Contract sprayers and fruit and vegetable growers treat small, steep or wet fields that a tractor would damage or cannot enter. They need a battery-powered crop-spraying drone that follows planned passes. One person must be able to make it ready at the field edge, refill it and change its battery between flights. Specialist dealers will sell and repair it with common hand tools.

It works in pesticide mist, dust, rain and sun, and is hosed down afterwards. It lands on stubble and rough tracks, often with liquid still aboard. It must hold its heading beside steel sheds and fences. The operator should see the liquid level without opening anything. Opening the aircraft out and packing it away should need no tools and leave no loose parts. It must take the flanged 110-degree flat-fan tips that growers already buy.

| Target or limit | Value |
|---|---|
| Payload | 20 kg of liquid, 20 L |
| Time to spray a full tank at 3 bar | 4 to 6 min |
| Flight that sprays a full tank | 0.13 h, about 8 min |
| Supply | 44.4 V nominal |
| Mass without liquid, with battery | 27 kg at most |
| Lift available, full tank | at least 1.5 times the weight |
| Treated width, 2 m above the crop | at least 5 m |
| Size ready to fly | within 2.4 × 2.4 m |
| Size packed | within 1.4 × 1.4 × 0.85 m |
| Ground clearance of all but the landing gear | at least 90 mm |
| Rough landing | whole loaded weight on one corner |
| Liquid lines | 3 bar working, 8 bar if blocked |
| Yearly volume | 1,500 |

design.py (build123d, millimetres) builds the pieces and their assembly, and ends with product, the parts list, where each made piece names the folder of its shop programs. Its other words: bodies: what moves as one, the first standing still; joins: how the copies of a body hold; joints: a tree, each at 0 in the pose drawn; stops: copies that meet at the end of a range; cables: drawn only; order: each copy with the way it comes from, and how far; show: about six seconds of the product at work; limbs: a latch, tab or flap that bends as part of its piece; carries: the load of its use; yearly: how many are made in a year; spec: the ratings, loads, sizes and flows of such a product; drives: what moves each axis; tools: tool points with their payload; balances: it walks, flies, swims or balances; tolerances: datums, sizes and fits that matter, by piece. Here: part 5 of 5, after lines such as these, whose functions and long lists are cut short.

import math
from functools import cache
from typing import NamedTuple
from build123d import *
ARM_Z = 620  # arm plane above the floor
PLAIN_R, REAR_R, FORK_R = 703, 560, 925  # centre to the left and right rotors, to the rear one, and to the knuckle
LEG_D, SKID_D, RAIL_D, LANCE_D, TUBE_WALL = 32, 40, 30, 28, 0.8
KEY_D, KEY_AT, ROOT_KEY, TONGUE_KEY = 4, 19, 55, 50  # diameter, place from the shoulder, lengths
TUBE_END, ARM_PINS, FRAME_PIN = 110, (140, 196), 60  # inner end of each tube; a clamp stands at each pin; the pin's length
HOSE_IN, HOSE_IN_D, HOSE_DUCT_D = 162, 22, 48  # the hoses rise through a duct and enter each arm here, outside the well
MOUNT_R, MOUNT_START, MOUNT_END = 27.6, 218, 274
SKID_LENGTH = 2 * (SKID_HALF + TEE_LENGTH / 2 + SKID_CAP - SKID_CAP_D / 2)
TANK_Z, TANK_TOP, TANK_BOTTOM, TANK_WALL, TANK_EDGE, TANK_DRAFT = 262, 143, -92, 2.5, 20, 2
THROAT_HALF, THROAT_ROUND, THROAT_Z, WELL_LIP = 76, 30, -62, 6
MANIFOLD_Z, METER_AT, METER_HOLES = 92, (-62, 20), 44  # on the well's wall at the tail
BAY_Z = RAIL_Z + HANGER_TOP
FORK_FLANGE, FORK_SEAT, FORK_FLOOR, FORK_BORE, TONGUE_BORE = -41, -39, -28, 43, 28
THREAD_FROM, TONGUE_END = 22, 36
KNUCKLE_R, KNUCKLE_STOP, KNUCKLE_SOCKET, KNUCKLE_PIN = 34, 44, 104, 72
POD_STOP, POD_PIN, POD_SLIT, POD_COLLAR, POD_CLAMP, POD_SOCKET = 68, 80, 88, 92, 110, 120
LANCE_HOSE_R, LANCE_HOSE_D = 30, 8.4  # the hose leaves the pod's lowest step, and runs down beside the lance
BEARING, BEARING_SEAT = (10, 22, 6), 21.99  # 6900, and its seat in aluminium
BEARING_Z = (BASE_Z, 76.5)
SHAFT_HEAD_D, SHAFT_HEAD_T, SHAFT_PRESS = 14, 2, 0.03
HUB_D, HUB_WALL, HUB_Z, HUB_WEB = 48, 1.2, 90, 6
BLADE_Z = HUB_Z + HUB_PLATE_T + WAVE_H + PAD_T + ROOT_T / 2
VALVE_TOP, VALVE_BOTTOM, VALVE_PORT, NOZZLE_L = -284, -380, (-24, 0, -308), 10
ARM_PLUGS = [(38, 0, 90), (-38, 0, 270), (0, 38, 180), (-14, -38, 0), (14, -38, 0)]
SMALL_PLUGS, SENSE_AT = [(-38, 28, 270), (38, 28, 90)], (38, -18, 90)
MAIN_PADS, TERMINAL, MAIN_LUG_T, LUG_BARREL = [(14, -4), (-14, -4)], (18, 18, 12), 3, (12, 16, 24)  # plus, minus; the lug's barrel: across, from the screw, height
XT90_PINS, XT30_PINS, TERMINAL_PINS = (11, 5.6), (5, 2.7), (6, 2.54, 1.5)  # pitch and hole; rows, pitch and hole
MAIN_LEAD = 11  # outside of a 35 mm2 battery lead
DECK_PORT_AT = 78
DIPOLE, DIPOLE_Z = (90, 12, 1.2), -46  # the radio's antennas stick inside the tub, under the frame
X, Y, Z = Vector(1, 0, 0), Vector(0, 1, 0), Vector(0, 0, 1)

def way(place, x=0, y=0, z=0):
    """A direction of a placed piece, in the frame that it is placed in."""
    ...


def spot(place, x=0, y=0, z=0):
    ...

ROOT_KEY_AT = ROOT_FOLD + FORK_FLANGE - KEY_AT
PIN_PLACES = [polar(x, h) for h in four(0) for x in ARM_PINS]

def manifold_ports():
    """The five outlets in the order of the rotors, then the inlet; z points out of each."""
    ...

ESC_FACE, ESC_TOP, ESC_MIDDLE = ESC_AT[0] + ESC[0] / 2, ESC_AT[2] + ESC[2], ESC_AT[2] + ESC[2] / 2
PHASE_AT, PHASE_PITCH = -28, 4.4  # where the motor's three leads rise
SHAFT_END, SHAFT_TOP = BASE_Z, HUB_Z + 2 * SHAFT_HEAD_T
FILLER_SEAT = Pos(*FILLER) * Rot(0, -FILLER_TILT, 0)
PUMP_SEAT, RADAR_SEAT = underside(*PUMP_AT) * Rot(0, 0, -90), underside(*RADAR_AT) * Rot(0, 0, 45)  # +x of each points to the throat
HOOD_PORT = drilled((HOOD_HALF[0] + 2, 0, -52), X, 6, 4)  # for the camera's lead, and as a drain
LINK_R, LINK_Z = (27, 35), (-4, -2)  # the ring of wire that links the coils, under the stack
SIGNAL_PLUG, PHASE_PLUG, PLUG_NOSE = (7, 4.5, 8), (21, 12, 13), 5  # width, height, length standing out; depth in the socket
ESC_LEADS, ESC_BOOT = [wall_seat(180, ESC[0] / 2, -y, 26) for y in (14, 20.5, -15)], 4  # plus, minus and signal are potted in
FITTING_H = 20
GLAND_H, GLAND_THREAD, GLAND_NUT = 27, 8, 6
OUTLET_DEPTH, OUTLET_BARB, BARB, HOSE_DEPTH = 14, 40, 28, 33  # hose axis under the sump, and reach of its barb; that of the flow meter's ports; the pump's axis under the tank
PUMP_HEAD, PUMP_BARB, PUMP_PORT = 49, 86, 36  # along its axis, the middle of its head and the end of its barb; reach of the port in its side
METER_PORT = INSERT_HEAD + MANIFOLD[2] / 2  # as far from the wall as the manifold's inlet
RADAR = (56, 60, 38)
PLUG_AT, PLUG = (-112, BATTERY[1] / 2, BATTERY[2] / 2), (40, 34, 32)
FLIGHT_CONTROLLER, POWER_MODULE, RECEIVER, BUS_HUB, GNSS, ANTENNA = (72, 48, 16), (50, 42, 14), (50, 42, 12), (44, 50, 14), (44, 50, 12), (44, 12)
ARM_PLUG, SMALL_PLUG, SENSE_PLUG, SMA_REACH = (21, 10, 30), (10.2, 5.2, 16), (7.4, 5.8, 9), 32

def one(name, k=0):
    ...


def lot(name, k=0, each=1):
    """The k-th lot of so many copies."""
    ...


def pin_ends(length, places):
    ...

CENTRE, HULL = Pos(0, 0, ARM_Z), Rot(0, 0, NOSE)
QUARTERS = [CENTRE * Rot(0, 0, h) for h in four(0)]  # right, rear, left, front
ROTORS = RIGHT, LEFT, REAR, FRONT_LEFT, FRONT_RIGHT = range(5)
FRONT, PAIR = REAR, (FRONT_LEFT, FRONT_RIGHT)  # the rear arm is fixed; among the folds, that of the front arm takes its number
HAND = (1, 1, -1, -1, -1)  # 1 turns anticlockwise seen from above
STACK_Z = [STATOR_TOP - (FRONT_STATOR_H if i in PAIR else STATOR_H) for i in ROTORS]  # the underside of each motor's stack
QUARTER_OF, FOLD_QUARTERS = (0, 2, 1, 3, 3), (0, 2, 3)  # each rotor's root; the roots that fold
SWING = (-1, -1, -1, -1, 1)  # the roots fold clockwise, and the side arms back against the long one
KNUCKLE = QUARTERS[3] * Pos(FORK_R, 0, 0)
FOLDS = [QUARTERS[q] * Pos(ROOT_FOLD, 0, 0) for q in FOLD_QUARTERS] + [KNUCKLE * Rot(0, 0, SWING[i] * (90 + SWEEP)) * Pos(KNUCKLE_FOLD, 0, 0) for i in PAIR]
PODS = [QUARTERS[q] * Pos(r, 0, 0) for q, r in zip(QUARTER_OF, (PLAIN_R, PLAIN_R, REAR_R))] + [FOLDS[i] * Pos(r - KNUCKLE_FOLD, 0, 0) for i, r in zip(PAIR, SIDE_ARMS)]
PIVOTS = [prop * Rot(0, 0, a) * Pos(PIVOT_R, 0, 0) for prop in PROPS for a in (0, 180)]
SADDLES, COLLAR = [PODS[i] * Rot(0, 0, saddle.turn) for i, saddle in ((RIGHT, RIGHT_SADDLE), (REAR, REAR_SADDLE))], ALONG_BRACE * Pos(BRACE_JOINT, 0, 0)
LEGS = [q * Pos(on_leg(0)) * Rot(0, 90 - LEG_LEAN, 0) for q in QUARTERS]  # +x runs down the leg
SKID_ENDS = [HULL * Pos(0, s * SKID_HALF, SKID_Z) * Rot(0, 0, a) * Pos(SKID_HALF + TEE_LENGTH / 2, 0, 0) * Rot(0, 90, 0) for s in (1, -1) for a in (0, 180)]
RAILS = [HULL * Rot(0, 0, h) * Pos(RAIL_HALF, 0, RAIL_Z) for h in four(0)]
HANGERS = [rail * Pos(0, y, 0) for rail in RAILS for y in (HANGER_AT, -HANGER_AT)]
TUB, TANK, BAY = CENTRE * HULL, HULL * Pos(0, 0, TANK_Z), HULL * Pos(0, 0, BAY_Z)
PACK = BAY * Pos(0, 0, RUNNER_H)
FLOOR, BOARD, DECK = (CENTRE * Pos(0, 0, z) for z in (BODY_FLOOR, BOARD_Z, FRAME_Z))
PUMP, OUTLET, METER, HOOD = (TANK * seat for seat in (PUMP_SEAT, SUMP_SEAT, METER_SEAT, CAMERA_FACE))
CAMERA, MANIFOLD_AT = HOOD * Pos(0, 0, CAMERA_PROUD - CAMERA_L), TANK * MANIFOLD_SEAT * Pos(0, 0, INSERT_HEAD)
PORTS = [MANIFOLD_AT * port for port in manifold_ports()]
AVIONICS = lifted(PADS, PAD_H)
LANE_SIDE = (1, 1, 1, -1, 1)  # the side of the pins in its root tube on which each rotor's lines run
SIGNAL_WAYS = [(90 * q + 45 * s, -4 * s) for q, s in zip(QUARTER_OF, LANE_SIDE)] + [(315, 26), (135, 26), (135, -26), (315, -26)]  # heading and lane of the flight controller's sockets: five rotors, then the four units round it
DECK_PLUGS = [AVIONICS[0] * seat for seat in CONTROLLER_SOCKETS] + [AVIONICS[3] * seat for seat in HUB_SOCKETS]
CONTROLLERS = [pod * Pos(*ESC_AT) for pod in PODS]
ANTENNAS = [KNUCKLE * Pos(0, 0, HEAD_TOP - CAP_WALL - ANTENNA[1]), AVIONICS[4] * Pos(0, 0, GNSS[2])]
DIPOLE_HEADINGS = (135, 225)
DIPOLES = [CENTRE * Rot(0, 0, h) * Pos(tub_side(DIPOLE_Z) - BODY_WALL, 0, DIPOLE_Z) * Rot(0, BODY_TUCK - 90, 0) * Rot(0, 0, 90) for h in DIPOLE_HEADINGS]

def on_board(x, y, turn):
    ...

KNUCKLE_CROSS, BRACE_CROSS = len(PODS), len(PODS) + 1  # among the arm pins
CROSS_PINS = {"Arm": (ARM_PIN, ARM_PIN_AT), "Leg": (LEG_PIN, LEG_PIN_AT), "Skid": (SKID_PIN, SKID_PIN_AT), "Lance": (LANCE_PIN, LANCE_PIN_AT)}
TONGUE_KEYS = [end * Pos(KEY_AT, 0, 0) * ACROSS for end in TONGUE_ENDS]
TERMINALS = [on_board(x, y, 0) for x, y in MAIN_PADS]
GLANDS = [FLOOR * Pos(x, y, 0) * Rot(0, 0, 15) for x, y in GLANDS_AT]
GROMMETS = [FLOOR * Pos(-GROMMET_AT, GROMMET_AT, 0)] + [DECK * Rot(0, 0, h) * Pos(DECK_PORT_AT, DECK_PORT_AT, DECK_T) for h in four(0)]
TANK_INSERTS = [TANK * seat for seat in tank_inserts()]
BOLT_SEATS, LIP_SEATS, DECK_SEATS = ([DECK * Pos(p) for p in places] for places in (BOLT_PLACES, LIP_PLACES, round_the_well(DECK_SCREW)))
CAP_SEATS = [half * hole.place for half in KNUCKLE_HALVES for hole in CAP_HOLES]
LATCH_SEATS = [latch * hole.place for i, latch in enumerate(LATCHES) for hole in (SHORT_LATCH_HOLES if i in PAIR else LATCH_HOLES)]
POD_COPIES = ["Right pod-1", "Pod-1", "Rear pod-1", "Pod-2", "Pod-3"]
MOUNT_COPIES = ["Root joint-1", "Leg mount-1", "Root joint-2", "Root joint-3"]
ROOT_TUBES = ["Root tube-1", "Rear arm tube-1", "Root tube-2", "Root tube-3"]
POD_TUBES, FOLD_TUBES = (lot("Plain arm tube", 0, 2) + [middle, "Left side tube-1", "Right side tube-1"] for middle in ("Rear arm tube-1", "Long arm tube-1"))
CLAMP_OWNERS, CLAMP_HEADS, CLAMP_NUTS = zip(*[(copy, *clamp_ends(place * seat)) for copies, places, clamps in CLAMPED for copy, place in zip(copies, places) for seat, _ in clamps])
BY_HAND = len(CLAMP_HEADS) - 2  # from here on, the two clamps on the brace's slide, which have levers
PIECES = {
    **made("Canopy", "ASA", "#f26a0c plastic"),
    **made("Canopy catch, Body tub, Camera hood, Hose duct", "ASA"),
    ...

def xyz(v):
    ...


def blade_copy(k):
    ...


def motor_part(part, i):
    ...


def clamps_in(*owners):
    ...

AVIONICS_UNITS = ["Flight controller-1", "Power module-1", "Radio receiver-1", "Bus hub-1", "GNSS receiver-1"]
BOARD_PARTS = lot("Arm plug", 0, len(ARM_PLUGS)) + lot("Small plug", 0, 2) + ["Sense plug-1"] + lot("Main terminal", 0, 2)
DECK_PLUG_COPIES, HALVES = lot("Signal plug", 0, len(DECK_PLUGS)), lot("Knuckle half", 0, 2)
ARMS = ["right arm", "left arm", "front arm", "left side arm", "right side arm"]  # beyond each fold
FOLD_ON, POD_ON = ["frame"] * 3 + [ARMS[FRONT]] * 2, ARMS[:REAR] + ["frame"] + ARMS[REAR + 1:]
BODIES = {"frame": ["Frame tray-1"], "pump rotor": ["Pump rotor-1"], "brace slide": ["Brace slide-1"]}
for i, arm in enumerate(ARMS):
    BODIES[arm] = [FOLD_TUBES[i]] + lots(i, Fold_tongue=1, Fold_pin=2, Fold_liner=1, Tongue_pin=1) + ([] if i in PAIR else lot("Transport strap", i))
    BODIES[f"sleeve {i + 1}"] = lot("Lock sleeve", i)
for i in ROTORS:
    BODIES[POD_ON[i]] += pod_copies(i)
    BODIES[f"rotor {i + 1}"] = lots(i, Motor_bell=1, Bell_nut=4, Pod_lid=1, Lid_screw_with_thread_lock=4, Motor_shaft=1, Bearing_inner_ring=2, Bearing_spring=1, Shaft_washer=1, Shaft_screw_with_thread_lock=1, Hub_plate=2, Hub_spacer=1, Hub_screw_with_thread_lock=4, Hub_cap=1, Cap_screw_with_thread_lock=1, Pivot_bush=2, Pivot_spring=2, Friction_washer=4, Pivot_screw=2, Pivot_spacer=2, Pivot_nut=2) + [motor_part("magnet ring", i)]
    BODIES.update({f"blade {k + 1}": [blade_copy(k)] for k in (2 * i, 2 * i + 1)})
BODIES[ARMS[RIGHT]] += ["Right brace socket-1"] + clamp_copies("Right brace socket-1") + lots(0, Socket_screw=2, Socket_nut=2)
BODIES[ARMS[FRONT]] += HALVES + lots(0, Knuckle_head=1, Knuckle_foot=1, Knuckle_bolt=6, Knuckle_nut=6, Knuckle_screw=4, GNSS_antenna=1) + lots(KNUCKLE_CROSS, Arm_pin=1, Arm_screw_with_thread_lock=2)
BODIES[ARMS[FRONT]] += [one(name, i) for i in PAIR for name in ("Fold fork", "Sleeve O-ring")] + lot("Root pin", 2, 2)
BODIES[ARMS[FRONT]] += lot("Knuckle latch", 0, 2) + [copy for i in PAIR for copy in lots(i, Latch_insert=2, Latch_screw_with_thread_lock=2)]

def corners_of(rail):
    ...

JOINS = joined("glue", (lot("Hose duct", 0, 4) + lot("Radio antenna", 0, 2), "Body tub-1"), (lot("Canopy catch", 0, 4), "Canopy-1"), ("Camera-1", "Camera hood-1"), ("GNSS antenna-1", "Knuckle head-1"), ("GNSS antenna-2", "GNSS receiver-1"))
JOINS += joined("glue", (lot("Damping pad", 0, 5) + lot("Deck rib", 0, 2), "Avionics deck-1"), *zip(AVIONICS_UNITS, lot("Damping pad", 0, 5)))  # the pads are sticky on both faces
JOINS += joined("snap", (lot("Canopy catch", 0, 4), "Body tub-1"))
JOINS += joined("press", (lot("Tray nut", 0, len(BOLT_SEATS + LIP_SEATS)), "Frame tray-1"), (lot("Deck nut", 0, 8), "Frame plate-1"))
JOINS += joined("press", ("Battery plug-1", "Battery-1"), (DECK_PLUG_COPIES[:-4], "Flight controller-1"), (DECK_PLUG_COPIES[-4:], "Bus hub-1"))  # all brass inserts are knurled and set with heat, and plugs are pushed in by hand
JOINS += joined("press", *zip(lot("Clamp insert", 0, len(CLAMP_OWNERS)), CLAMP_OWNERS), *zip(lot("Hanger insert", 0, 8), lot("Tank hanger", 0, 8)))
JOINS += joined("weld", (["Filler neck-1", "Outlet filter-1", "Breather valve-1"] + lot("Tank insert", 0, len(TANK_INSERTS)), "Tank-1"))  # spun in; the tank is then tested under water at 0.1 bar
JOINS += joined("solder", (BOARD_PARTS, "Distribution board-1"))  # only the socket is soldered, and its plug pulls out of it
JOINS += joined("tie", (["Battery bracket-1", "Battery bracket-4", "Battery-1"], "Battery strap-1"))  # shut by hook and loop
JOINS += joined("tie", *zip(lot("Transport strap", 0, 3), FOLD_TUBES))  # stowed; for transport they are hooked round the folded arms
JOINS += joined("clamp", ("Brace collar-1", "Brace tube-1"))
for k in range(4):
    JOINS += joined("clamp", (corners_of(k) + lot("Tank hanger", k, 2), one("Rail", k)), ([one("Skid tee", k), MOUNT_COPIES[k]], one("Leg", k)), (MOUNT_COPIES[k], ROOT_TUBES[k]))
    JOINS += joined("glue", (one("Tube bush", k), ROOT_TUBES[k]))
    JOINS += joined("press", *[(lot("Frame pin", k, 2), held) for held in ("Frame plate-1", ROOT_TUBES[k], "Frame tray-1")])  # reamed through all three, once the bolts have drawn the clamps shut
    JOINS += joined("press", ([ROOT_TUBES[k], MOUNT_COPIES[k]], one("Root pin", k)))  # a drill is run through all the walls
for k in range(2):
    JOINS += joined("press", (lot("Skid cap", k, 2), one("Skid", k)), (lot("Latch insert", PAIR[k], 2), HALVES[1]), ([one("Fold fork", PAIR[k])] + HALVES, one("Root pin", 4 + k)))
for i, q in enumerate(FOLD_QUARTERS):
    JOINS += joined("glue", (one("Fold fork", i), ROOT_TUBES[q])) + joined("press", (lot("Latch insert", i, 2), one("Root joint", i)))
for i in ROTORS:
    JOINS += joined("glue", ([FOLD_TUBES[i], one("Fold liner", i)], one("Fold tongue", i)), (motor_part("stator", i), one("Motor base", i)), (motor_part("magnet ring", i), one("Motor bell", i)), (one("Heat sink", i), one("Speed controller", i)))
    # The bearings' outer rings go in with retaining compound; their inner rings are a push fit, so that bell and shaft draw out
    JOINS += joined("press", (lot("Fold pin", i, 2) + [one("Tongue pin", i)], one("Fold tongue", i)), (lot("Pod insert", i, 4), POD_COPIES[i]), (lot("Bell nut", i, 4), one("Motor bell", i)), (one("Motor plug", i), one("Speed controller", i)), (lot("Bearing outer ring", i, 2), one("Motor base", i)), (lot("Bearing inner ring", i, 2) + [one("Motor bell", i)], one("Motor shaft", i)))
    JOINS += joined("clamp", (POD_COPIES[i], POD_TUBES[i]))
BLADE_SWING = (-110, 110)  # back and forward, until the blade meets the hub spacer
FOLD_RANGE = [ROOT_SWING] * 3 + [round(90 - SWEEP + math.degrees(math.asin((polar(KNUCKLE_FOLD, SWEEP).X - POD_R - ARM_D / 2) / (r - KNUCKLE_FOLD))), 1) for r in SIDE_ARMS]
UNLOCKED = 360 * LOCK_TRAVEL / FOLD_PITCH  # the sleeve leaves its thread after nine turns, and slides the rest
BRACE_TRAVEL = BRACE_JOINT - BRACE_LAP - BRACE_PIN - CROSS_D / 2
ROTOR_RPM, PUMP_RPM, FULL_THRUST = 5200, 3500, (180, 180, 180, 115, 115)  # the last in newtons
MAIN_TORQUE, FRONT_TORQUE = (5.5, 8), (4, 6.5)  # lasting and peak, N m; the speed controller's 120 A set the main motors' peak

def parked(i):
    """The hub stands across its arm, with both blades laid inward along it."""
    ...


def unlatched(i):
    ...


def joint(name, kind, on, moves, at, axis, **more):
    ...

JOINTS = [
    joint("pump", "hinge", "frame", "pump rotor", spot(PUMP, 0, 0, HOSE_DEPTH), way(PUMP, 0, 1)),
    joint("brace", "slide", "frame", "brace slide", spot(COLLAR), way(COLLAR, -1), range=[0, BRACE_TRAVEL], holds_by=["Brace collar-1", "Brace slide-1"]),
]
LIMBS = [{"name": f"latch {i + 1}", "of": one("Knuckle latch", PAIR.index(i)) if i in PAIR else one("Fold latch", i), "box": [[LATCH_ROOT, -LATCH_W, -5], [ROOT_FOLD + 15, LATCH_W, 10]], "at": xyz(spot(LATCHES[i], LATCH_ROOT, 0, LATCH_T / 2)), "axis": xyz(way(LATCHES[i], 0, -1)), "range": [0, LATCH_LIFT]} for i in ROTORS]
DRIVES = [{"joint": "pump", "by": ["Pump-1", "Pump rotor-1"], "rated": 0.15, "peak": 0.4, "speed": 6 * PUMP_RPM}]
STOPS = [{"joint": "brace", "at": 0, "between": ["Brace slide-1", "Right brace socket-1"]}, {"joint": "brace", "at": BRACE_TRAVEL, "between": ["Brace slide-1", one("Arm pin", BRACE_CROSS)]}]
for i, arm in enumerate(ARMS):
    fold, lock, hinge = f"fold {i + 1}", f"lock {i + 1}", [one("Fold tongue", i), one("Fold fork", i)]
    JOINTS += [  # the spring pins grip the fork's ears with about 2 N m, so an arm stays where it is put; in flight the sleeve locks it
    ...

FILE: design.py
for i in ROTORS:
    rotor = f"rotor {i + 1}"
    JOINTS.append(joint(rotor, "hinge", POD_ON[i], rotor, spot(PODS[i], z=BEARING_Z[1]), (0, 0, HAND[i])))
    JOINTS += [joint(f"blade {k + 1}", "hinge", rotor, f"blade {k + 1}", spot(PIVOTS[k], z=BLADE_Z), Z, range=sorted(HAND[i] * a for a in BLADE_SWING), holds_by=[one("Friction washer", 2 * k), blade_copy(k)]) for k in (2 * i, 2 * i + 1)]
    rated, peak = FRONT_TORQUE if i in PAIR else MAIN_TORQUE
    DRIVES.append({"joint": rotor, "by": [motor_part("stator", i), motor_part("magnet ring", i)], "rated": rated, "peak": peak, "speed": 6 * ROTOR_RPM})

SPIN = 8 * 360
SHOW = [
    {"move": {"pump": SPIN, **{f"rotor {i + 1}": SPIN + parked(i)[f"rotor {i + 1}"] for i in ROTORS}}, "seconds": 3, "steady": True},
    {"move": {"brace": BRACE_TRAVEL, **{name: value for i in ROTORS for name, value in {**parked(i), **unlatched(i)}.items() if not name.startswith("rotor")}}, "seconds": 1},
    {"move": {f"lock {i + 1}": UNLOCKED for i in ROTORS}, "seconds": 0.6},
    {"move": {f"fold {i + 1}": FOLD_RANGE[i] for i in PAIR}, "seconds": 0.8},
    {"move": {f"fold {i + 1}": FOLD_RANGE[i] for i in (RIGHT, LEFT, FRONT)}, "seconds": 1},
]

# Order of assembly
ABOVE, BELOW = Z, -Z


def put(copies, source=None, travel=40):
    step = {"put": [copies] if isinstance(copies, str) else copies}
    return step if source is None else {**step, "from": xyz(source), "travel": travel}


def group(name, steps, source, travel, **more):
    return [{"group": name, "steps": steps}, {**put("@" + name, source, travel), **more}]


def each_in(name, places, travel=40, numbers=None):
    """Copies that go in against the z of their places, those that share a way in one step."""
    ways = {}
    for k in range(len(places)) if numbers is None else numbers:
        ways.setdefault(tuple(xyz(way(places[k], z=1))), []).append(one(name, k))
    return [put(names, source, travel) for source, names in ways.items()]


def pinned(kind, *numbers):
    """Cross pins, and then a screw into each end."""
    length, places = CROSS_PINS[kind]
    return each_in(f"{kind} pin", places, length + 5, numbers) + each_in(f"{kind} screw with thread lock", pin_ends(length, places), 14, [2 * k + j for k in numbers for j in (0, 1)])


def fitting(copy):
    """A moulding, and the inserts of its clamps."""
    return [put(copy)] + each_in("Clamp insert", CLAMP_NUTS, 8, clamps_in(copy))


def clamped(*owners):
    numbers = clamps_in(*owners)
    screws = each_in("Clamp screw with thread lock", CLAMP_HEADS, 16, [k for k in numbers if k < BY_HAND])
    return screws + each_in("Brace lever", CLAMP_HEADS[BY_HAND:], 20, [k - BY_HAND for k in numbers if k >= BY_HAND])


def motor_steps(i):
    bell = [put(one("Motor bell", i)), put(lot("Bell nut", i, 4), BELOW, 35), put(motor_part("magnet ring", i), BELOW, 28), put(one("Motor shaft", i), ABOVE, 90)]
    bearings = [put([one("Bearing outer ring", 2 * i + k), one("Bearing inner ring", 2 * i + k)], side, 12) for k, side in enumerate((BELOW, ABOVE))]
    stator = [put(one("Motor base", i)), put([motor_part("stator", i), motor_part("windings", i)], ABOVE, 68)]
    duct = [put(one("Air duct", i), BELOW, 10), put(lot("Duct screw", i, 4), ABOVE, 40)]  # before the bell covers its screws; the shaft's screw goes in through its chimney
    steps = stator + bearings + duct + [put(one("Bearing spring", i), ABOVE, 8)] + group(f"bell {i + 1}", bell, ABOVE, 80) + [put(one("Shaft washer", i), BELOW, 50), put(one("Shaft screw with thread lock", i), BELOW, 60)]
    inward = way(PODS[i], -1)
    steps += group(f"controller {i + 1}", [put(one("Speed controller", i)), put(one("Heat sink", i), -inward, 10)], BELOW, 45)
    return steps + [put(lot("Controller screw", i, 2), BELOW, 14), put(one("Motor plug", i), inward, 8)]


def propeller_steps(i):
    layers = [one("Hub spacer", i), lot("Pivot bush", i, 2), lot("Pivot spring", i, 2), [one("Friction washer", 4 * i + k) for k in (0, 2)], [blade_copy(2 * i), blade_copy(2 * i + 1)], [one("Friction washer", 4 * i + k) for k in (1, 3)], one("Hub plate", 2 * i + 1), lot("Pivot screw", i, 2)]
    return [put(one("Hub plate", 2 * i))] + [put(layer, ABOVE, 38) for layer in layers] + [put(lot(name, i, 2), BELOW, 16) for name in ("Pivot spacer", "Pivot nut")]


def saddle_steps(k):
    outward = way(SADDLES[k], -1)
    return group(f"brace socket {k + 1}", fitting(("Right brace socket-1", "Rear brace socket-1")[k]), outward, 30) + [put(lot("Socket screw", k, 2), outward, 90), put(lot("Socket nut", k, 2), -outward, 10)]


def pod_steps(i, **more):
    """Motor and controller go into the pod as one; their leads, sleeved with the hose where they pass a fold, are drawn through the arm to the body."""
    pod = fitting(POD_COPIES[i]) + [put(lot("Pod insert", i, 4), ABOVE), put(one("Lance", i), BELOW), put(one("Nozzle body", i), BELOW)] + pinned("Lance", 2 * i, 2 * i + 1)
    pod += [put(one("Nozzle O-ring", i), BELOW, 6), put(one("Nozzle", i), BELOW, 6), put(one("Nozzle cap", i), BELOW, 70)] + (saddle_steps((RIGHT, REAR).index(i)) if i in (RIGHT, REAR) else [])
    steps = group(f"pod {i + 1}", pod, way(PODS[i], 1), 60, **more) + pinned("Arm", i) + clamped(POD_COPIES[i])
    steps += group(f"motor {i + 1}", motor_steps(i), ABOVE, 80) + [put(lot("Motor screw with thread lock", i, 4), ABOVE, 90)]
    return steps + [put(one("Pod lid", i), ABOVE, 60), put(lot("Lid screw with thread lock", i, 4), ABOVE, 50)]


def fold_steps(i):
    outward = way(FOLDS[i], 1)
    steps = [put(one("Sleeve O-ring", i), outward, 50)] + group(f"tongue {i + 1}", [put(one("Fold tongue", i)), put(one("Fold liner", i), -outward, 35)], outward, 40)
    steps += [put(one("Fold pin", 2 * i), ABOVE, 15), put(one("Fold pin", 2 * i + 1), BELOW, 15), put(one("Lock sleeve", i), outward, 115), put(FOLD_TUBES[i], outward, 45)]
    return steps + each_in("Tongue pin", TONGUE_KEYS, 55, [i])


def hanger_steps(k, source):
    """The two hangers of a rail, the farther one first."""
    hangers = sorted((2 * k, 2 * k + 1), key=lambda j: HANGERS[j].position.dot(source))
    return [step for j in hangers for step in group(f"hanger {j + 1}", fitting(one("Tank hanger", j)) + [put(one("Hanger insert", j), ABOVE, 8)], source, 240)]


def rail_steps(k):
    """A rail with its hangers and both corners."""
    along = way(RAILS[k], 0, 1)
    return [put(one("Rail", k))] + hanger_steps(k, along) + [step for corner, s in zip(corners_of(k), (-1, 1)) for step in group(corner.lower(), fitting(corner), along * s, 40)]


def tank_steps():
    steps = [put("Tank-1")] + each_in("Tank insert", TANK_INSERTS, 14) + each_in("Filler neck", [TANK * FILLER_SEAT], 50) + each_in("Filler cap", [TANK * FILLER_SEAT], 22)
    steps += [put("Breather valve-1", ABOVE), put("Outlet filter-1", BELOW), put(["Pump-1", "Pump rotor-1"], BELOW, 60), put("Terrain radar-1", BELOW, 60)] + each_in("Flow meter", [METER], 10)
    steps += group("camera", [put("Camera hood-1")] + each_in("Camera", [CAMERA], 30), way(HOOD, z=1), 60) + each_in("Tank screw with nylon patch", TANK_INSERTS, 60, range(16, len(TANK_INSERTS) - 2))
    inward = way(MANIFOLD_AT, z=1)
    return steps + group("manifold", [put("Manifold-1")] + each_in("Hose fitting", PORTS, 14), inward, 10) + [put(lot("Manifold screw with thread lock", 0, 2), inward, 35)]


def cradle_steps():
    """Two ends of the rail frame close over the side rails; the tank hangs under it, and the battery's bay stands on it."""
    tail = way(HULL, -1)
    steps = rail_steps(0) + [put(["Rail-2", "Rail-4"], tail)] + hanger_steps(1, tail) + hanger_steps(3, tail) + group("rear rail", rail_steps(2), tail, 40) + clamped(*lot("Rail corner", 0, 4))
    steps += group("tank", tank_steps(), BELOW, 70) + [put(lot("Tank screw with nylon patch", 0, 16), ABOVE, 90)] + clamped(*lot("Tank hanger", 0, 8))
    return steps + [put(lot("Battery runner", 0, 2) + lot("Battery bracket", 0, 4), ABOVE, 20), put(lot("Bay screw with thread lock", 0, 8), ABOVE, 80)]


TUB_STEPS = [put("Body tub-1"), put("Grommet-1", ABOVE, 8), put(lot("Cable gland", 0, 2), ABOVE, 12), put(lot("Gland nut", 0, 2), BELOW, 12), put(lot("Standoff", 0, 4), ABOVE, 10), put(lot("Standoff screw with nylon patch", 0, 4), BELOW, 12)]
TUB_STEPS += each_in("Radio antenna", DIPOLES, 10) + group("board", [put("Distribution board-1"), put(BOARD_PARTS, ABOVE)], ABOVE, 10) + [put(lot("Board screw with thread lock", 0, 4), ABOVE)]
TUB_STEPS += [put(lot(name, 0, 2), ABOVE) for name in ("Main lug", "Terminal screw with thread lock")]
DECK_STEPS = [put("Avionics deck-1"), put(lot("Deck rib", 0, 2), BELOW, 10), put(lot("Grommet", 0, 5)[1:], ABOVE, 8), put(lot("Damping pad", 0, 5), ABOVE, 10), put(AVIONICS_UNITS, ABOVE, 10), put("GNSS antenna-2", ABOVE, 10)]
DECK_STEPS += [{"put": [plug], "path": [xyz(way(seat, z=PLUG_NOSE + 1)), [0, 0, 20]]} for plug, seat in zip(DECK_PLUG_COPIES, DECK_PLUGS)]

ORDER = [put("Frame tray-1"), put(lot("Tray nut", 0, len(BOLT_SEATS + LIP_SEATS)), BELOW, 5), put(lot("Tub post", 0, 8), BELOW, 10), put(lot("Post screw with thread lock", 0, 8), ABOVE, 70)]
ORDER += [put(lot("Tube clamp", k, 8), ABOVE, 60) for k in (0, 1)] + group("frame plate", [put("Frame plate-1"), put(lot("Deck nut", 0, 8), BELOW, 5)], ABOVE, 10)
ORDER += [put(lot("Frame screw with thread lock", 0, len(LIP_SEATS)), ABOVE, 12), put(lot("Frame bolt with thread lock", 0, len(BOLT_SEATS)), ABOVE, 70)]  # the bolts stay slack until the tubes are in
ORDER += group("tub", TUB_STEPS, BELOW, 115) + [put(lot("Tub screw with nylon patch", 0, 8), BELOW, 16)]
for q, mount_copy in enumerate(MOUNT_COPIES):
    outward, latch_inserts = way(QUARTERS[q], 1), [put(lot("Latch insert", FOLD_QUARTERS.index(q), 2), ABOVE, 6)] if q in FOLD_QUARTERS else []
    ORDER += [put(ROOT_TUBES[q], outward, 120), put(one("Tube bush", q), -outward, 20)] + group(f"mount {q + 1}", fitting(mount_copy) + latch_inserts, outward, 80 if q in FOLD_QUARTERS else REAR_R - MOUNT_START)
ORDER += [put(lot("Frame pin", 0, len(PIN_PLACES)), ABOVE, 70), put(lot("Hose duct", 0, 4), BELOW, 60)]
ORDER += [put(one("Fold fork", i), way(FOLDS[i], 1), 45) for i in (RIGHT, LEFT, FRONT)] + [put(lot("Root pin", 0, 4), ABOVE, 65)]
ORDER += [put("Leg-1", way(LEGS[0], 1), 70)] + group("cradle", cradle_steps(), way(LEGS[0], 1), 440) + [put(one("Leg", k), way(LEGS[k], 1), 190) for k in (1, 2, 3)]
ORDER += pinned("Leg", *range(8)) + clamped(*MOUNT_COPIES) + [step for k in range(4) for step in group(f"tee {k + 1}", fitting(one("Skid tee", k)), way(LEGS[k], 1), 65)]
ORDER += [put(lot("Skid", 0, 2), way(HULL, 1), SKID_LENGTH)] + pinned("Skid", *range(4)) + clamped(*lot("Skid tee", 0, 4)) + each_in("Skid cap", SKID_ENDS, 125)
ORDER += fold_steps(FRONT) + [put(HALVES[0], BELOW), put([one("Fold fork", i) for i in PAIR], ABOVE)]
ORDER += group("upper knuckle half", [put(HALVES[1]), put([copy for i in PAIR for copy in lot("Latch insert", i, 2)], ABOVE, 6)], ABOVE, 40) + pinned("Arm", KNUCKLE_CROSS)
ORDER += [put(lot("Knuckle bolt", 0, 6), ABOVE, 45), put(lot("Knuckle nut", 0, 6), BELOW, 35), put(lot("Root pin", 2, 2), ABOVE, 65)]
ORDER += pod_steps(REAR) + [put("Brace tube-1", way(COLLAR, 1), 50)] + pinned("Arm", BRACE_CROSS) + group("brace collar", fitting("Brace collar-1"), way(COLLAR, 1), 30) + [put("Brace slide-1", way(COLLAR, 1), 100)]
ORDER += fold_steps(RIGHT) + pod_steps(RIGHT, aside={"Brace slide-1": xyz(way(COLLAR, -BRACE_TRAVEL))}) + clamped("Right brace socket-1", "Brace collar-1")
for i in (LEFT, *PAIR):
    ORDER += fold_steps(i) + pod_steps(i)
ORDER += [put(lot("Fold latch", 0, 3) + lot("Knuckle latch", 0, 2), ABOVE, 10), put(lot("Latch screw with thread lock", 0, len(LATCH_SEATS)), ABOVE, 10)]
ORDER += group("knuckle head", [put("Knuckle head-1"), put("GNSS antenna-1", BELOW, 55)], ABOVE, 16) + [put("Knuckle foot-1", BELOW, 16)] + each_in("Knuckle screw", CAP_SEATS, 12)
ORDER += [{"put": lot("Transport strap", 0, 3), "in_place": "tied"}]
ORDER += group("deck", DECK_STEPS, ABOVE, 60) + [put(lot("Deck screw with thread lock", 0, 8), ABOVE, 30)]
ORDER += [put("Battery-1", way(HULL, -1), 450), {"put": ["Battery strap-1"], "in_place": "tied"}, put("Battery plug-1", way(HULL, 0, 1), 18)]
ORDER += group("canopy", [put("Canopy-1"), put(lot("Canopy catch", 0, 4), BELOW, 60)], ABOVE, 90)
for i in ROTORS:
    ORDER += group(f"propeller {i + 1}", propeller_steps(i), ABOVE, 20) + [put(lot("Hub screw with thread lock", i, 4), ABOVE, 33), put(one("Hub cap", i), ABOVE, 12), put(one("Cap screw with thread lock", i), ABOVE, 28)]

# Cables and hoses
RED, BLACK_WIRE, GREY_WIRE, HOSE = "red rubber", "black rubber", "grey rubber", "#1c1c1c plastic"
POWER_LEAD, FOLD_SLACK = 4.6, 28  # 10 AWG; free length on each side of a fold's pins
BUNDLE, PAIRED_BUNDLE = (14, 5), (20, 2)  # in a braided sleeve through a fold: its diameter, and how far outside the pins it lies
PAIRED = 4.1  # from the middle, where two hoses lie side by side


class Lanes(NamedTuple):
    """The y and z of a line: in a tube, clear of its upright and level pins; in the bundle of one rotor, and of the front pair; at the mouth of the pod."""

    tube: tuple
    single: tuple
    paired: tuple
    pod: tuple


HOSE_LANES, SIGNAL_LANES = Lanes((8, -8), (0, -2.9), (PAIRED, -3.9), (8, -8)), Lanes((12.6, 5.5), (5.5, 0), (4.9, 5.6), (-13, 5.5))
PLUS_LANES, MINUS_LANES = Lanes((8, 5.5), (2.4, 3.1), (2.4, 2.3), (12.5, 5.5)), Lanes((8, 10.4), (-2.4, 3.1), (7.1, 1.9), (17.5, 5.5))
COAX_LANES = Lanes((8, 15), None, (0, 5.8), None)


def via(place, point, heading, body="frame"):
    return [body, xyz(spot(place, *point)), xyz(way(place, *Vector(heading).normalized()))]


def cable(d, finish, *through):
    return {"d": d, "finish": finish, "through": list(through)}


def leaving(seat, size):
    """At the back of a plug."""
    return via(seat, (0, 0, size[2]), Z)


def over_the_fold(i, y=0, z=0):
    """Between the two pins, from the fork into the lined mouth of the tongue."""
    outside = -SWING[i] * (PAIRED_BUNDLE if i == FRONT else BUNDLE)[1]
    return [via(FOLDS[i], (x, outside + y, z), X, body) for x, body in ((-FOLD_SLACK, FOLD_ON[i]), (FOLD_SLACK, ARMS[i]))]


def past_the_fold(i, lane, bundled):
    """Beside the fork's upright pin, through the fold, and past the tongue's level one."""
    keys = [via(FOLDS[i], (x, *lane), X, body) for x, body in ((FORK_FLANGE - KEY_AT, FOLD_ON[i]), (TONGUE_END + KEY_AT, ARMS[i]))]
    return keys[:1] + over_the_fold(i, *bundled) + keys[1:]


def sided(lane, side):
    return side * lane[0], lane[1]


def to_the_knuckle(lanes, side):
    lane = sided(lanes.tube, side)
    return past_the_fold(FRONT, lane, sided(lanes.paired, side)) + [via(KNUCKLE, (x, *lane), X, ARMS[FRONT]) for x in (-KNUCKLE_SOCKET, -KNUCKLE_R)]


def along_arm(i, lanes):
    """From the inner end of the root tube to the mouth of the pod."""
    points = [via(QUARTERS[QUARTER_OF[i]], (x - 8, *sided(lanes.tube, LANE_SIDE[i])), X) for x in ARM_PINS]
    if i in PAIR:
        points += to_the_knuckle(lanes, LANE_SIDE[i])
    if i == REAR:
        points.append(via(QUARTERS[1], (ROOT_KEY_AT + KEY_D, *lanes.tube), X))
    else:
        points += past_the_fold(i, sided(lanes.tube, -SWING[i]), sided(lanes.single, -SWING[i]))
    return points + [via(PODS[i], (x, *lanes.pod), X, POD_ON[i]) for x in (-POD_COLLAR, -POD_STOP)]


def through_port(heading, out, across, down=True):
    """In the deck's grommet at this heading, so far from its middle."""
    return via(DECK * Rot(0, 0, heading), (DECK_PORT_AT * math.sqrt(2) + out, across, 0), -Z if down else Z)


def spray_hose(i):
    """In one length from the manifold, up beside the battery and through the duct into the arm, and out of the pod to the valve."""
    arm, pod, root, level = POD_ON[i], PODS[i], QUARTERS[QUARTER_OF[i]], MANIFOLD_Z + 70
    neck = LANE_SIDE[i] * PAIRED if i in PAIR else 0
    x, y = (HOSE_IN + 21, 19) if i == RIGHT else (HOSE_IN - 3, neck)  # the right one passes behind the battery's plug
    if i in (RIGHT, REAR):
        rise = [via(MANIFOLD_AT, (math.copysign(98, manifold_ports()[i].position.X), 22, 22), (manifold_ports()[i].position.X, 30, 10))]
    else:
        rise = [via(TANK, (-118, manifold_ports()[i].position.X, level), X), via(root, (x - 40, y, TANK_Z + level - ARM_Z), X)]
    rise += [via(root, (x, y, BAY_Z - ARM_Z), Z), via(root, (x, y, -100), Z), via(root, (HOSE_IN - 3, neck, -34), Z)]
    fall = [via(pod, (-LANCE_HOSE_R, 0, z), -Z, arm) for z in (-52, -66)]
    fall += [via(pod, (-LANCE_D / 2 - 4.3, 0, z), -Z, arm) for z in (-135, VALVE_TOP + 45)] + [via(pod, Vector(VALVE_PORT) + Z * z, -Z, arm) for z in (18, -17)]
    return cable(8, HOSE, via(PORTS[i], (0, 0, 3), Z), via(PORTS[i], (0, 0, FITTING_H), Z), *rise, *along_arm(i, HOSE_LANES)[1:], *fall)


def arm_cables(i):
    arm, pod, plug, root, side = POD_ON[i], PODS[i], on_board(*ARM_PLUGS[i]), QUARTERS[QUARTER_OF[i]], LANE_SIDE[i]
    potted = [via(CONTROLLERS[i] * seat, (0, 0, ESC_BOOT), -Z, arm) for seat in ESC_LEADS]
    power = [cable(POWER_LEAD, colour, via(plug, (XT90_PINS[0] / 2 * s, 0, ARM_PLUG[2]), Z), *along_arm(i, lanes), end) for colour, s, lanes, end in ((RED, 1, PLUS_LANES, potted[0]), (BLACK_WIRE, -1, MINUS_LANES, potted[1]))]
    heading, lane = SIGNAL_WAYS[i]
    start = [leaving(DECK_PLUGS[i], SIGNAL_PLUG), via(DECK * Rot(0, 0, heading), (84, lane, 12), X), through_port(heading, -4, lane / 2), via(root, (74, 40 * side, -14), -Y * side)]
    signal = cable(2.5, GREY_WIRE, *start, *along_arm(i, SIGNAL_LANES), potted[2])
    phases = [cable(4, BLACK_WIRE, *[via(pod, (PHASE_AT, k * PHASE_PITCH, z), Z, arm) for z in (ESC_MIDDLE + PHASE_PLUG[1] / 2, STACK_Z[i] + LINK_Z[0])]) for k in (-1, 0, 1)]
    return power + [signal, spray_hose(i), cable((PAIRED_BUNDLE if i == FRONT else BUNDLE)[0], "black fabric", *over_the_fold(i))] + phases


def battery_lead(k, colour):
    plug, lug = PACK * Pos(*PLUG_AT), TERMINALS[k] * Pos(0, -LUG_BARREL[1], TERMINAL[2] + LUG_BARREL[2])
    start, end, lane = spot(GLANDS[k], z=GLAND_H), spot(lug), 11 + 13 * k
    over = ["frame", xyz(Vector((start.X + end.X) / 2, (start.Y + end.Y) / 2, end.Z + 32)), xyz(Vector(end.X - start.X, end.Y - start.Y).normalized())]
    return cable(MAIN_LEAD, colour, *[via(plug, (x, lane, 0), X) for x in (PLUG[0] / 2, 62 + 24 * k)], *[via(GLANDS[k], (0, 0, z), Z) for z in (-GLAND_THREAD, GLAND_H)], over, via(lug, (0, 0, 0), -Z))


def down_the_well(dx, dy, throat=True):
    """Out of the tub's floor, between two brackets, and down the tank's well; dx and dy part the lines, which are laced together."""
    return [via(GROMMETS[0] * HULL, (dx, dy, z), -Z) for z in (6, -140)] + ([via(TANK, (dx, dy + 20 - THROAT_HALF, THROAT_Z - 10), -Z)] if throat else [])


def sensor_lead(k, *way_on):
    in_port = ((2, -3.5), (4.5, 0.5), (2, 4), (-2, 3.5))[k]
    return cable(3.5, GREY_WIRE, leaving(DECK_PLUGS[k - 4], SIGNAL_PLUG), through_port(135, *in_port), *way_on)


def link(k, half):
    """A short lead from the flight controller to a unit beside it."""
    toward, plug = (AVIONICS[k].position - AVIONICS[0].position).normalized(), DECK_PLUGS[len(PODS) + k - 1]
    aside = way(plug, z=1) - toward * way(plug, z=1).dot(toward)
    return cable(3.5, GREY_WIRE, leaving(plug, SIGNAL_PLUG), ["frame", xyz(AVIONICS[k].position - toward * half + aside * 16 + Z * 8), xyz(toward)])


def gnss_leads():
    """Through the front arm and up the knuckle to one antenna, and in a loop to the other."""
    sockets = [via(AVIONICS[4], (s * SMA_REACH, 0, GNSS[2] / 2), X * s) for s in (1, -1)]
    root = [through_port(315, 2, -4), via(QUARTERS[3], (74, 40, -8), -Y), via(QUARTERS[3], (ARM_PINS[0] - 8, *COAX_LANES.tube), X)]
    rise = [via(KNUCKLE, (0, 0, 32), Z, ARMS[FRONT]), via(ANTENNAS[0], (0, 0, 0), Z, ARMS[FRONT])]
    loop = [via(ANTENNAS[1], (-SMA_REACH - 12, 0, 5), Z), via(ANTENNAS[1], (-ANTENNA[0] / 2 + 1, 0, 9), (1, 0, -0.6))]
    return [cable(2.8, BLACK_WIRE, sockets[0], *root, *to_the_knuckle(COAX_LANES, 1), *rise), cable(2.8, BLACK_WIRE, sockets[1], *loop)]


def radio_lead(k):
    """From the radio down through the well, and out under the frame to its antenna."""
    side, heading = 1 - 2 * k, DIPOLE_HEADINGS[k]
    return cable(2.8, BLACK_WIRE, via(AVIONICS[2], (0, side * SMA_REACH, RECEIVER[2] / 2), Y * side), through_port(heading, 1, 0), via(CENTRE * Rot(0, 0, heading), (140, 0, DIPOLE_Z), X), via(DIPOLES[k], (0, 0, DIPOLE[2]), -Z))


# Electrics
#   44.4 V: 170 A in a hover with 20 L, 70 A empty, and 380 A at full thrust, for seconds.
#   It passes the 400 A battery, its 250 A anti-spark plug (the only isolator), two 35 mm2 leads and two 350 A terminals to the board. The pack's protection board is the main fuse.
#   44.4 V, 14 to 46 A each in a hover; at peak 94 A right, left and rear, and 48 A for each of the pair: 10 AWG leads, potted into each 120 A speed controller and plugged by an XT90 in the dry tub; three 12 AWG phase leads and a sealed plug for its motor.
#   44.4 V, each fused at 5 A: one XT30 plug for the pump with its own driver, and one for the power module.
#   12 V 3 A from the power module: bus hub, and through it radio, camera, terrain radar and flow meter.
#   5 V 3 A from the power module: flight controller, and through it the GNSS receiver, which feeds its two antennas through their coaxial leads.
#   Heading comes from these antennas, 840 mm apart under the canopy and in the knuckle's head; no compass is used.
#   Signals: the flight controller has a lead to each speed controller, reaches pump, radar and flow meter by CAN through the hub, and reads the pack's voltage from the sense plug through the power module.
#   The radio has two antennas on the tub's wall, below the frame and at right angles, so that one of them faces the pilot at any heading.
#   The camera's video goes by Ethernet through the hub to the radio. Each grey lead, and the pump's and the hub's black one, has two cores or more.
#   There are no brakes or encoders. The stop is on the radio; a speed controller that loses its signal lets its motor go.
# Liquid: sump, outlet filter, pump, flow meter, manifold, five hoses, anti-drip valves, nozzles; 4 L/min at 3 bar, for 3.8 bar at the pump, so a tank lasts 5 minutes. None of it enters the tub.
SMALL, SENSE = [on_board(*p) for p in SMALL_PLUGS], on_board(*SENSE_AT)
CABLES = [c for i in ROTORS for c in arm_cables(i)] + [battery_lead(0, RED), battery_lead(1, BLACK_WIRE), *gnss_leads(), radio_lead(0), radio_lead(1)]

CABLES += [link(k, half) for k, half in ((1, POWER_MODULE[0] / 2), (2, RECEIVER[0] / 2), (3, BUS_HUB[1] / 2), (4, GNSS[1] / 2))]
CABLES += [cable(2.5, colour, via(SMALL[1], (XT30_PINS[0] / 2 * s, 0, SMALL_PLUG[2]), Z), through_port(45, 3, 2 * s, False), via(AVIONICS[1], (2 * s, POWER_MODULE[1] / 2, 7), -Y)) for colour, s in ((RED, 1), (BLACK_WIRE, -1))]
CABLES += [
    cable(3, GREY_WIRE, via(SENSE, (0, 0, SENSE_PLUG[2]), Z), through_port(315, 3, 1, False), via(AVIONICS[1], (0, -POWER_MODULE[1] / 2, 7), Y)),
    cable(3, BLACK_WIRE, via(AVIONICS[1], (-14, POWER_MODULE[1] / 2, 11), Y), via(AVIONICS[3], (BUS_HUB[0] / 2, -14, 11), -X)),
    cable(3.5, GREY_WIRE, via(AVIONICS[3], (-BUS_HUB[0] / 2, -20, 2), -X), via(AVIONICS[2], (18, RECEIVER[1] / 2, 2), -Y)),
    cable(4.5, BLACK_WIRE, via(SMALL[0], (0, 0, SMALL_PLUG[2]), Z), via(BOARD, (-62, 54, 42), (-1, 1, 0)), *down_the_well(-1, 4), via(PUMP, (16, 4, 10), -X)),
    sensor_lead(0, *down_the_well(3.4, 2.6), via(PUMP, (16, 12, 10), -X)),
    sensor_lead(1, *down_the_well(-4, 0, False), via(METER, (0, 0, METER_PORT + 14), -Z)),
    sensor_lead(2, *down_the_well(-1, -3.6, False), via(TANK, (-40, 40, TANK_BOTTOM + 5), (-1, 1, -2)), via(TANK * RADAR_SEAT, (RADAR[0] / 2, 0, 16), -X)),
    sensor_lead(3, *down_the_well(3.4, -2), via(TANK, (THROAT_HALF, 0, TANK_BOTTOM - 4), X), *[via(HOOD * HOOD_PORT.place, (0, 0, z), -Z) for z in (4, -4)], via(CAMERA, (0, 0, 0), Z)),
    cable(12, HOSE, via(OUTLET, (0, OUTLET_BARB, OUTLET_DEPTH), Y), via(TANK, (72, -10, TANK_BOTTOM - 16), (0.5, -1, 0)), via(PUMP, (38, PUMP_BARB + 38, HOSE_DEPTH - 8), -X), via(PUMP, (0, PUMP_BARB, HOSE_DEPTH), -Y)),
    cable(8, HOSE, via(PUMP, (PUMP_PORT, PUMP_HEAD, HOSE_DEPTH), X), via(TANK, (0, -30, THROAT_Z - 20), (-0.6, -0.2, 1)), via(METER, (-BARB - 28, 0, METER_PORT + 28), -Z), via(METER, (-BARB, 0, METER_PORT), X)),
    cable(8, HOSE, via(METER, (BARB, 0, METER_PORT), X), via(PORTS[-1], (0, 0, 3), -Z)),
]
FLOWS = [
    {"of": "water", "bar": 0, "in": xyz(spot(TANK * FILLER_SEAT, z=10)), "out": xyz(spot(OUTLET, 0, OUTLET_BARB - 2, OUTLET_DEPTH)), "bore": 4},
    {"of": "water", "bar": 3, "in": xyz(spot(PORTS[-1], z=FITTING_H - 2)), "out": xyz(spot(PORTS[0], z=FITTING_H - 2)), "bore": 4},
    {"of": "water", "bar": 3, "in": xyz(spot(PODS[0], *(Vector(VALVE_PORT) - Z * 2))), "out": xyz(spot(PODS[0], z=VALVE_BOTTOM - NOZZLE_L + 3)), "bore": 0.8},
]

TOLERANCES = {
    "Motor shaft": {"features": [{"at": [(BEARING[0] + SHAFT_PRESS) / 2, 0, HUB_Z - 2], "size": "h5"}, {"at": [BEARING[0] / 2, 0, BEARING_Z[0] + BEARING[2] / 2], "size": "h6"}, {"at": [3.5, 0, SHAFT_END], "place": 0.1}]},
    "Motor bell": {"features": [{"at": [BEARING[0] / 2, 0, HUB_Z - 2], "size": "H6"}, {"at": [7, 0, HUB_Z - HUB_WEB], "place": 0.1}]},
    "Motor base": {"features": [{"at": [BEARING_SEAT / 2, 0, z + BEARING[2] / 2], "size": "JS6"} for z in BEARING_Z] + [{"at": [10.6, 0, BEARING_Z[1]], "place": 0.1}]},
    "together": [[a, b] for a, many in {
        "Frame tray": ["Root tube", "Rear arm tube", "Frame plate"], "Frame plate": ["Root tube", "Rear arm tube"], "Leg mount": ["Rear arm tube"], "Root joint": ["Root tube", "Fold fork"],
        "Fold fork": ["Root tube", "Knuckle half", "Fold tongue"], "Fold tongue": ["Plain arm tube", "Long arm tube", "Left side tube", "Right side tube"],
    }.items() for b in many],
}

product = {
    "name": "Agricultural spraying drone",
    "yearly": 1500,
    "pieces": PIECES,
    "bodies": BODIES,
    "joins": JOINS,
    "joints": JOINTS,
    "limbs": LIMBS,
    "stops": STOPS,
    "drives": DRIVES,
    "tools": [{"on": "Tank-1", "at": xyz(spot(TANK, z=20)), "payload_kg": 20}],  # a full tank
    "carries": [{"on": ["Tank-1"], "newtons": 200}],
    "balances": True,
    "cables": CABLES,
    "order": ORDER,
    "show": SHOW,
    "tolerances": TOLERANCES,
    "spec": {
        "grams": 20000,
        "volts": 44.4,
        "run_hours": 0.13,
        "flows": FLOWS,
        "loads": [{"on": one("Hub spacer", i), "newtons": FULL_THRUST[i], "way": [0, 0, 1]} for i in (LEFT, REAR, FRONT_LEFT)] + [{"in": "Manifold-1", "bar": 8}],
    },
}
